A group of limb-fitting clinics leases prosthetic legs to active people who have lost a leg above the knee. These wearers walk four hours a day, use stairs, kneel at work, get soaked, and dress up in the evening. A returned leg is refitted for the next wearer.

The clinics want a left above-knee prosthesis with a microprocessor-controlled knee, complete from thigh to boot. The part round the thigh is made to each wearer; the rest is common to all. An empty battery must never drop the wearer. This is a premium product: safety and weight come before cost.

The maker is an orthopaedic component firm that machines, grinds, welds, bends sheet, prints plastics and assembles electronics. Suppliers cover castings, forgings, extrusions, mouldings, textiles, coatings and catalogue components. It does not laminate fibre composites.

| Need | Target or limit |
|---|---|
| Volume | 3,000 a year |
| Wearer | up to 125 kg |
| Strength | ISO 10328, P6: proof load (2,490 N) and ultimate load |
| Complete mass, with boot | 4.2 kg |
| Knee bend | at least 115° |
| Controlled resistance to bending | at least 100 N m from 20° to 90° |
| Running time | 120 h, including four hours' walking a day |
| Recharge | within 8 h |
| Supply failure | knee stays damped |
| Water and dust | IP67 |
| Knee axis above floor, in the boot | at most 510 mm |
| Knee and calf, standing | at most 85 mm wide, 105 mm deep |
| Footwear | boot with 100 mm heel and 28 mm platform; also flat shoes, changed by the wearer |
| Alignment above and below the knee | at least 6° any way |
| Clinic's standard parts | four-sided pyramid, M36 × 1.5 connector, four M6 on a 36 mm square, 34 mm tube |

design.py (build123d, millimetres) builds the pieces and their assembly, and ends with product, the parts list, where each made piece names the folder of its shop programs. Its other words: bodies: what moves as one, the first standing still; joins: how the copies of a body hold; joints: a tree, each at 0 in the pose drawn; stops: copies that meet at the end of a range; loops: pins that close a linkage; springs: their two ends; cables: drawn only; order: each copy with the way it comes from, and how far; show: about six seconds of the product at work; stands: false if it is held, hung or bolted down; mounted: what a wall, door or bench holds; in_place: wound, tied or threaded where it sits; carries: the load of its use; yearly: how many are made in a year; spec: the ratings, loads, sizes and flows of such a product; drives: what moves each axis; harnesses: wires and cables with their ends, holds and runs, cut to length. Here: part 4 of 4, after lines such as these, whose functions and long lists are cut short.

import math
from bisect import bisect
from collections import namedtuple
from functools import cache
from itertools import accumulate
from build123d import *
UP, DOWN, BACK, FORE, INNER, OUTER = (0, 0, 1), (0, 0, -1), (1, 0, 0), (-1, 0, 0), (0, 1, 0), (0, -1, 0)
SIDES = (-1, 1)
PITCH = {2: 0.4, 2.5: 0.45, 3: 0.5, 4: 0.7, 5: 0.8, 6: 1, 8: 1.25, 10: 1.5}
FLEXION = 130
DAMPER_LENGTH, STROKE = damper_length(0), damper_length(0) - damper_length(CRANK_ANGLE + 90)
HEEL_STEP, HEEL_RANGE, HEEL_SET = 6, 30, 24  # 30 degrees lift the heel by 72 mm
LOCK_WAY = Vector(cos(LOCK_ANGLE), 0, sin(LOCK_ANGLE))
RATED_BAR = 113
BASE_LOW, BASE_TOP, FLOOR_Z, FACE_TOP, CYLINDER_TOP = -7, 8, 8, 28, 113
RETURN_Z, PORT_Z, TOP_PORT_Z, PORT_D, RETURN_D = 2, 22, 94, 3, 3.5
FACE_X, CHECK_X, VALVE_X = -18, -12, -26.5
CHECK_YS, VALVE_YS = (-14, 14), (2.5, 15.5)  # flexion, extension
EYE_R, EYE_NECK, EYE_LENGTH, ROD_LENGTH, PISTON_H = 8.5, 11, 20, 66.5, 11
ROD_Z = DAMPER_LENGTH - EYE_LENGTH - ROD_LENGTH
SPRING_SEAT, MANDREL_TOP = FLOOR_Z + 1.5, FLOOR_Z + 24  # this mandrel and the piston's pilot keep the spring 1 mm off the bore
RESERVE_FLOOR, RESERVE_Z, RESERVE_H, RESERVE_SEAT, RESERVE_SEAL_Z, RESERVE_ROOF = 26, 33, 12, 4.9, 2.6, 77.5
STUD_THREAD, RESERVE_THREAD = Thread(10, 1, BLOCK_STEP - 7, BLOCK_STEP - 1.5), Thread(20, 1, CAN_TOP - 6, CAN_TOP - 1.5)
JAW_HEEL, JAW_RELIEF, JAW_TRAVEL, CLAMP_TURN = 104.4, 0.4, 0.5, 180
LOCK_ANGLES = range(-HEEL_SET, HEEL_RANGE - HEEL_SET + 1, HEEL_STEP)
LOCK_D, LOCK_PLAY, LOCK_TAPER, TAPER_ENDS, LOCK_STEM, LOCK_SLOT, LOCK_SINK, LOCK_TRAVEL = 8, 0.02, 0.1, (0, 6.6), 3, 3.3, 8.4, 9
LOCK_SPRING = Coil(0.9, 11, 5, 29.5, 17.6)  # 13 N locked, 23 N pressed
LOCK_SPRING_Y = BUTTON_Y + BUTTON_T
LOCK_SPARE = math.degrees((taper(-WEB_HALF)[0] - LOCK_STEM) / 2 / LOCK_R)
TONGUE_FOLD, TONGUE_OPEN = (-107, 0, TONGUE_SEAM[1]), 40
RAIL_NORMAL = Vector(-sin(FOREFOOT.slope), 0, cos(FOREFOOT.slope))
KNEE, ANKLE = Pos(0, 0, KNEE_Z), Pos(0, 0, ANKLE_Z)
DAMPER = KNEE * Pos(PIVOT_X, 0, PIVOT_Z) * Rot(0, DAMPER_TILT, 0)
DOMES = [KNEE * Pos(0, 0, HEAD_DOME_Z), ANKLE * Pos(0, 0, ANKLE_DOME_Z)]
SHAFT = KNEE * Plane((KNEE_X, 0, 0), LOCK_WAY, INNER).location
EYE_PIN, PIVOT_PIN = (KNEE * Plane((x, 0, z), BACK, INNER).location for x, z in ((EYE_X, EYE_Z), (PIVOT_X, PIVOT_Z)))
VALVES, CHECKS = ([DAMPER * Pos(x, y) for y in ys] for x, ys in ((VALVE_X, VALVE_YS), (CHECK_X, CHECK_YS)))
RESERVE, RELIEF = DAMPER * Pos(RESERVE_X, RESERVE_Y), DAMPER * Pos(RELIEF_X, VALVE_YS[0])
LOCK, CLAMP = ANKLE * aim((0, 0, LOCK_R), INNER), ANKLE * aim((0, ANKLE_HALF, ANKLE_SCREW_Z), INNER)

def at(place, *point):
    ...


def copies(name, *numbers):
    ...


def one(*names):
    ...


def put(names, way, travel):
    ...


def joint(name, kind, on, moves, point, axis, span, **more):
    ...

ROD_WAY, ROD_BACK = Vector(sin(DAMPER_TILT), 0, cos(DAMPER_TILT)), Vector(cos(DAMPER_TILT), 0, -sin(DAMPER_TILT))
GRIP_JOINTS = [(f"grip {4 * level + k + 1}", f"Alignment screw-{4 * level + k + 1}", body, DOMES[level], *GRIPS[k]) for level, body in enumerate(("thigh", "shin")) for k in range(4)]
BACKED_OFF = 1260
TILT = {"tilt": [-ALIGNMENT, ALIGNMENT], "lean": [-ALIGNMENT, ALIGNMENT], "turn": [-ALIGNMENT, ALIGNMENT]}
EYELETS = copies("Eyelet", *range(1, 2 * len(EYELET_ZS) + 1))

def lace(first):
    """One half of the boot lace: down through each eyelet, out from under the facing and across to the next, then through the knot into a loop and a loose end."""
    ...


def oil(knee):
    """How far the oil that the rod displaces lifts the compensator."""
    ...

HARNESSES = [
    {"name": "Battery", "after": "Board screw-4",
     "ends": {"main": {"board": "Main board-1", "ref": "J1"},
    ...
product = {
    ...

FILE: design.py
    "joints": [
        joint("upper alignment", "ball", "thigh", "head", at(DOMES[0]), UP, TILT, after={j[0]: BACKED_OFF for j in GRIP_JOINTS[:4]}, holds_by=["Alignment screw-1", "Knee head-1"]),
        joint("knee", "hinge", "head", "shin", at(SHAFT), OUTER, [0, FLEXION], holds_by="load"),  # no motor: the damper only resists
        joint("damper rock", "hinge", "shin", "damper", at(DAMPER), INNER, [-4, 4]),
        joint("stroke", "slide", "damper", "rod", at(DAMPER, 0, 0, CYLINDER_TOP), -ROD_WAY, [0, STROKE]),
        joint("flexion valve", "hinge", "damper", "flexion plug", at(VALVES[0], 0, 0, PORT_Z), ROD_WAY, [0, 90]),
        joint("extension valve", "hinge", "damper", "extension plug", at(VALVES[1], 0, 0, PORT_Z), ROD_WAY, [0, 90]),
        joint("compensator", "slide", "damper", "compensator", at(RESERVE, 0, 0, RESERVE_Z), ROD_WAY,
              [RESERVE_FLOOR - RESERVE_Z, RESERVE_THREAD.low - RESERVE_Z - RESERVE_H], holds_by="load"),
        joint("lower alignment", "ball", "shin", "ankle", at(DOMES[1]), UP, TILT, after={j[0]: BACKED_OFF for j in GRIP_JOINTS[4:]}, holds_by=["Alignment screw-5", "Ankle housing-1"]),
        joint("rail clamp", "screw", "ankle", "clamp", at(CLAMP), INNER, [0, CLAMP_TURN], pitch=PITCH[6]),
        joint("rail jaw", "slide", "ankle", "jaw", at(CLAMP), INNER, [0, JAW_TRAVEL], after={"rail clamp": CLAMP_TURN}, holds_by=["Ankle screw-1", "Inner cheek-1"]),
        joint("heel lock", "slide", "ankle", "lock", at(LOCK), INNER, [0, LOCK_TRAVEL]),
        joint("heel height", "hinge", "ankle", "foot", at(ANKLE), OUTER, [LOCK_ANGLES[0] - LOCK_SPARE, LOCK_ANGLES[-1] + LOCK_SPARE],
              after={"rail clamp": CLAMP_TURN, "rail jaw": JAW_TRAVEL, "heel lock": LOCK_TRAVEL, "tongue": TONGUE_OPEN}, holds_by=["Lock pin-1", "Ankle rail-1"]),
        joint("tongue", "hinge", "foot", "tongue", list(TONGUE_FOLD), OUTER, [0, TONGUE_OPEN], flexes="Boot tongue-1"),
        *(joint(name, "screw", body, name, at(dome, *tip), out, [0, BACKED_OFF], pitch=PITCH[8]) for name, _, body, dome, tip, out in GRIP_JOINTS),
    ],
    "loops": [{"between": ["rod", "head"], "at": at(EYE_PIN), "axis": list(INNER)}],
    "stops": [{"joint": "knee", "at": 0, "between": ["Knee head-1", "Extension bumper-1"]},
              {"joint": "knee", "at": FLEXION, "between": ["Knee head-1", "Flexion stop-1"]},
              {"joint": "rail clamp", "at": 0, "between": ["Ankle screw-1", "Inner cheek-1"]},
              {"joint": "rail jaw", "at": 0, "between": ["Inner cheek-1", "Ankle rail-1"]},
              {"joint": "heel lock", "at": 0, "between": ["Lock pin-1", "Ankle rail-1"]},
              {"joint": "heel lock", "at": LOCK_TRAVEL, "between": ["Lock button-1", "Outer cheek-1"]},
              *({"joint": f"{name} valve", "at": end, "between": [f"Plug valve-{k}", "Valve keeper-1"]} for k, name in ((1, "flexion"), (2, "extension")) for end in (0, 90))],
    "springs": [
        {"copy": "Extension spring-1", "from": ["damper", at(DAMPER, 0, 0, SPRING_SEAT)], "to": ["rod", at(DAMPER, 0, 0, ROD_Z - PISTON_H)]},
        {"copy": "Compensator spring-1", "from": ["damper", at(RESERVE, 0, 0, RESERVE_ROOF)], "to": ["compensator", at(RESERVE, 0, 0, RESERVE_Z + RESERVE_SEAT)]},
        {"copy": "Lock spring-1", "from": ["ankle", at(LOCK, 0, 0, LOCK_SPRING_Y + LOCK_SPRING.fitted)], "to": ["lock", at(LOCK, 0, 0, LOCK_SPRING_Y)]}],
    "drives": [{"joint": f"{name} valve", "by": [f"Valve motor-{k}", f"Motor shaft-{k}"], "rated": 0.015, "peak": 0.06, "speed": 600, "brake": False}
               for k, name in ((1, "flexion"), (2, "extension"))],
    "cables": [lace(s) for s in SIDES],
    "harnesses": HARNESSES,
    "order": [
        {"group": "keel", "steps": [
            {"put": one("Ankle rail")}, put(one("Forefoot spring"), -RAIL_NORMAL, 30), put(copies("Foot washer", 1, 2), -RAIL_NORMAL, 10), put(copies("Foot bolt", 1, 2), -RAIL_NORMAL, 30),
            put(one("Heel bumper"), -RAIL_NORMAL, 30), put(one("Sole plate"), DOWN, 130), put(copies("Toe screw", 1, 2), DOWN, 20), put(copies("Toe nut", 1, 2), UP, 20)]},
        {"group": "shell", "steps": [{"put": one("Foot shell")}, {"put": one("Foot sock"), "in_place": "opened"}]},
        {"group": "housing", "steps": [{"put": one("Ankle housing")}, put(one("Outer cheek"), OUTER, 30), put(copies("Ankle dowel", 1, 2), INNER, 40)]},
        {"group": "tube", "steps": [{"put": one("Pylon receiver")}, put(one("Pylon bridge"), DOWN, 35), put(one("Pylon"), UP, 50)]},
        {"group": "gland", "steps": [{"put": one("Gland")}, put(one("Gland seal"), -ROD_WAY, 10), put(one("Rod seal"), -ROD_WAY, 20), put(one("Guide bush"), -ROD_WAY, 15),
                                     put(one("Wiper"), ROD_WAY, 10)]},
        {"group": "eye", "steps": [{"put": one("Rod eye")}, put(one("Eye bush"), INNER, 20)]},
        {"group": "plunger", "steps": [{"put": one("Piston rod")}, put(one("Piston"), -ROD_WAY, 20), put(one("Piston seal"), -ROD_WAY, 15),
                                       *({"put": [ring], "in_place": "opened"} for ring in one("Glide ring", "Wear band")),
                                       put(["@gland"], ROD_WAY, 80), put(["@eye"], ROD_WAY, 20)]},
        *({"group": f"seat {k}", "steps": [{"put": [f"Check seat-{k}"]}, put([f"Head seal-{k}"], ROD_WAY, 20), put([f"Seat seal-{k}"], ROD_WAY, 10)]} for k in (1, 2)),
        *({"group": f"plug {k}", "steps": [{"put": [f"Plug valve-{k}"]}, put([f"Valve seal-{k}"], -ROD_WAY, 15)]} for k in (1, 2)),
        *({"group": f"sleeve {k}", "steps": [{"put": [f"Valve sleeve-{k}"]}, put([f"Sleeve seal-{k}"], ROD_WAY, 20), put([f"Nose seal-{k}"], -ROD_WAY, 10)]} for k in (1, 2)),
        {"group": "float", "steps": [{"put": one("Compensator piston")}, put(one("Compensator seal"), -ROD_WAY, 10)]},
        {"group": "can", "steps": [{"put": one("Compensator can")}, put(one("Can seal"), -ROD_WAY, 12), put(["@float"], ROD_WAY, 45), put(one("Compensator spring"), ROD_WAY, 40),
                                   put(one("Compensator cap"), ROD_WAY, 30)]},
        {"group": "driver", "steps": [{"put": one("Servo board")}, put(one("Servo socket"), ROD_WAY, 10), put(one("Reserve capacitor"), -ROD_WAY, 10)]},
        {"group": "servo", "steps": [{"put": one("Servo case")}, *(put([f"Valve motor-{k}", f"Motor shaft-{k}"], ROD_WAY, 50) for k in (1, 2)),
                                     put(["@driver"], ROD_WAY, 35), put(one("Servo lid"), ROD_WAY, 15)]},
        {"group": "valves", "steps": [
            {"put": one("Valve block")}, put(["Cross plug-3"], INNER, 10), put(["Cross plug-4"], ROD_BACK, 10), put(["@sleeve 1"], ROD_WAY, 30), put(["@sleeve 2"], ROD_WAY, 30),
            put(one("Relief ball"), -ROD_WAY, 30), put(one("Relief spring"), -ROD_WAY, 30), put(["Screw plug-3"], -ROD_WAY, 15), put(["@can"], ROD_WAY, 30),
            put(["@plug 1"], ROD_WAY, 30), put(["@plug 2"], ROD_WAY, 30), put(one("Valve keeper"), ROD_WAY, 50), put(copies("Keeper screw", 1, 2), ROD_WAY, 50),
            put(["@servo"], ROD_WAY, 55), put(copies("Case screw", 1, 2), -ROD_BACK, 20), put(copies("Port seal", 1, 2, 3, 4), ROD_BACK, 10)]},
        {"group": "damper", "steps": [
            {"put": one("Cylinder")}, put(["Cross plug-1", "Pin bush-2"], INNER, 20), put(["Cross plug-2", "Pin bush-1"], OUTER, 20),
            put(copies("Check stop", 1, 2), -ROD_WAY, 35), put(copies("Check spring", 1, 2), -ROD_WAY, 35),
            put(copies("Check ball", 1, 2), -ROD_WAY, 30), put(["@seat 1"], -ROD_WAY, 25), put(["@seat 2"], -ROD_WAY, 25),
            put(["@valves"], -ROD_BACK, 20), put(copies("Block screw", 1, 2, 3), -ROD_BACK, 35),
            put(one("Spring guide"), ROD_WAY, 110), put(one("Extension spring"), ROD_WAY, 110), put(["@plunger"], ROD_WAY, 45), put(["Screw plug-1"], ROD_WAY, 15), put(["Screw plug-2"], -ROD_WAY, 15),
            put(one("Vent membrane"), ROD_WAY, 10), put(one("Knee head"), FORE, 70), put(one("Upper pin"), OUTER, 45)]},
        {"group": "shaft", "steps": [{"put": one("Knee shaft")}, put(one("Magnet keeper"), INNER, 20), put(one("Angle magnet"), INNER, 15)]},

        {"group": "knee", "steps": [
            {"put": one("Frame")}, *({"put": [f"Knee bearing-{k}"], "path": [[0, -12 * s, 0], [0, 0, 40]]} for k, s in enumerate(SIDES, 1)), put(one("Extension bumper"), UP, 35),
            put(one("Flexion stop"), BACK, 50), put(copies("Stop screw", 1, 2), BACK, 50), put(copies("Grommet", 1, 2), FORE, 30),
            {"put": one("Cable clip"), "path": [[0, 5, 0], [50, 0, 0]]}, put(one("Angle board"), INNER, 15), put(copies("Board screw", 5, 6), INNER, 15),
            put(one("Battery"), FORE, 30), {"group": "controller", "steps": [{"put": one("Main board")}, put(one("Vibrator"), FORE, 10)]},
            put(["@controller"], FORE, 20), put(copies("Board screw", 1, 2, 3, 4), FORE, 20), {"put": one("Potting"), "in_place": "poured"},
            {"put": ["@damper"], "path": [[0, 0, 1], [70, 0, 0]]}, put(["@shaft"], OUTER, 75), put(one("Shaft screw"), LOCK_WAY, 40),
            put(one("Lower pin"), INNER, 70), put(one("Shaft cap"), OUTER, 15)]},
        {"group": "socket", "steps": [
            {"put": one("Socket")}, put(copies("Bolt sleeve", 1, 2, 3, 4), DOWN, 30), put(one("Anchor"), DOWN, 30), put(one("Backing plate"), UP, 370), put(copies("Socket bolt", 1, 2, 3, 4), UP, 380),
            put(one("Socket receiver"), DOWN, 30), put(one("Anchor screw"), BACK, 50),
            put(one("Distal cup"), UP, 370), put(copies("Key plug", 1, 2, 3, 4), UP, 370), put(one("Air valve"), INNER, 30), {"put": one("Liner"), "in_place": "opened"}]},
        {"group": "cap", "steps": [{"put": one("Knee cap")}, put(copies("Cap insert", 1, 2, 3, 4), BACK, 15)]},
        {"group": "calf", "steps": [{"put": one("Calf cover")}, put(one("Charging coil"), FORE, 40), put(copies("Charger magnet", 1, 2), FORE, 40)]},
        {"put": ["@keel"]}, put(["@housing"], OUTER, 50), put(one("Inner cheek"), INNER, 30), put(one("Ankle screw"), INNER, 50),
        put(one("Lock pin"), INNER, 55), put(one("Lock spring"), OUTER, 30), put(one("Lock button"), OUTER, 15),
        put(["@tube"], UP, 30), *(put([copy], out, 30) for _, copy, _, _, _, out in GRIP_JOINTS[4:]),
        {"put": ["@shell"], "in_place": "opened"},
        put(one("Boot sole"), DOWN, 110), {"put": [*one("Boot upper", "Boot tongue"), *EYELETS], "in_place": "tied"},  # the foot steps in and the boot is laced
        put(["@knee"], UP, 45), put(copies("Clamp screw", 1, 2), OUTER, 55),
        put(["@socket"], UP, 30), *(put([copy], out, 30) for _, copy, _, _, _, out in GRIP_JOINTS[:4]),
        put(one("Cap gasket"), FORE, 30), put(["@cap"], FORE, 30), put(copies("Cap screw", 1, 2, 3, 4), BACK, 70),
        put(["@calf"], BACK, 40), put(one("Outer panel"), OUTER, 30), put(one("Inner panel"), INNER, 30),
        put([*copies("Panel screw", 1, 2), *copies("Calf screw", 1, 2)], BACK, 40),  # these four open the way to clamp and pins
    ],
    "show": [
        {"move": {"upper alignment.tilt": 0, "flexion valve": 65, "knee": 15, "compensator": oil(15)}, "seconds": 0.6},  # the knee yields at heel strike
        {"move": {"knee": 0, "compensator": 0, "flexion valve": 0}, "seconds": 0.5},
        {"move": {"knee": 65, "compensator": oil(65)}, "seconds": 0.7},  # swing
        {"move": {"knee": 0, "compensator": 0, "extension valve": 50}, "seconds": 0.7},
        {"move": {"knee": FLEXION, "compensator": oil(FLEXION), "extension valve": 0}, "seconds": 1.2},  # kneeling
        {"move": {"knee": 0, "compensator": 0}, "seconds": 1},
        {"move": {"rail clamp": CLAMP_TURN, "flexion valve": 90}, "seconds": 0.3},  # the knee locks while the heel is set
        {"move": {"rail jaw": JAW_TRAVEL, "heel lock": LOCK_TRAVEL}, "seconds": 0.2},
        {"move": {"heel height": -HEEL_STEP}, "seconds": 0.5},
        {"move": {"heel height": HEEL_STEP}, "seconds": 0.6},
        {"move": {"heel height": 0}, "seconds": 0.3},
        {"move": {"rail jaw": 0, "heel lock": 0}, "seconds": 0.2},
        {"move": {"rail clamp": 0, "flexion valve": 0}, "seconds": 0.3}],
    "stands": False, "mounted": ["Socket-1"],  # the wearer's thigh holds the socket
    "carries": [{"on": ["Sole plate-1"], "newtons": 1230, "way": [0, 0, 1]}],  # a wearer of 125 kg
    # The watts are the mean of a day with four hours of walking. The load on the sole is the proof load of ISO 10328 for 125 kg (P6).
    "spec": {"grams": 4200, "volts": 3.7, "watts": 0.096, "run_hours": 120, "ip": 67, "mates": [["Socket receiver-1", "M36x1.5"]],
             "loads": [{"on": "Sole plate-1", "newtons": 2490, "way": list(UP)}, {"in": "Cylinder-1", "bar": RATED_BAR}, {"in": "Valve block-1", "bar": RATED_BAR}],
             "flows": [{"of": "oil", "bar": RATED_BAR, "in": at(DAMPER, FACE_X + 2, y, PORT_Z), "out": at(DAMPER, VALVE_X, y, RETURN_Z),
                        "open": {f"{name} valve": 0}, "shut": {f"{name} valve": 90}, "bore": 2} for name, y in zip(("flexion", "extension"), VALVE_YS)]},
}
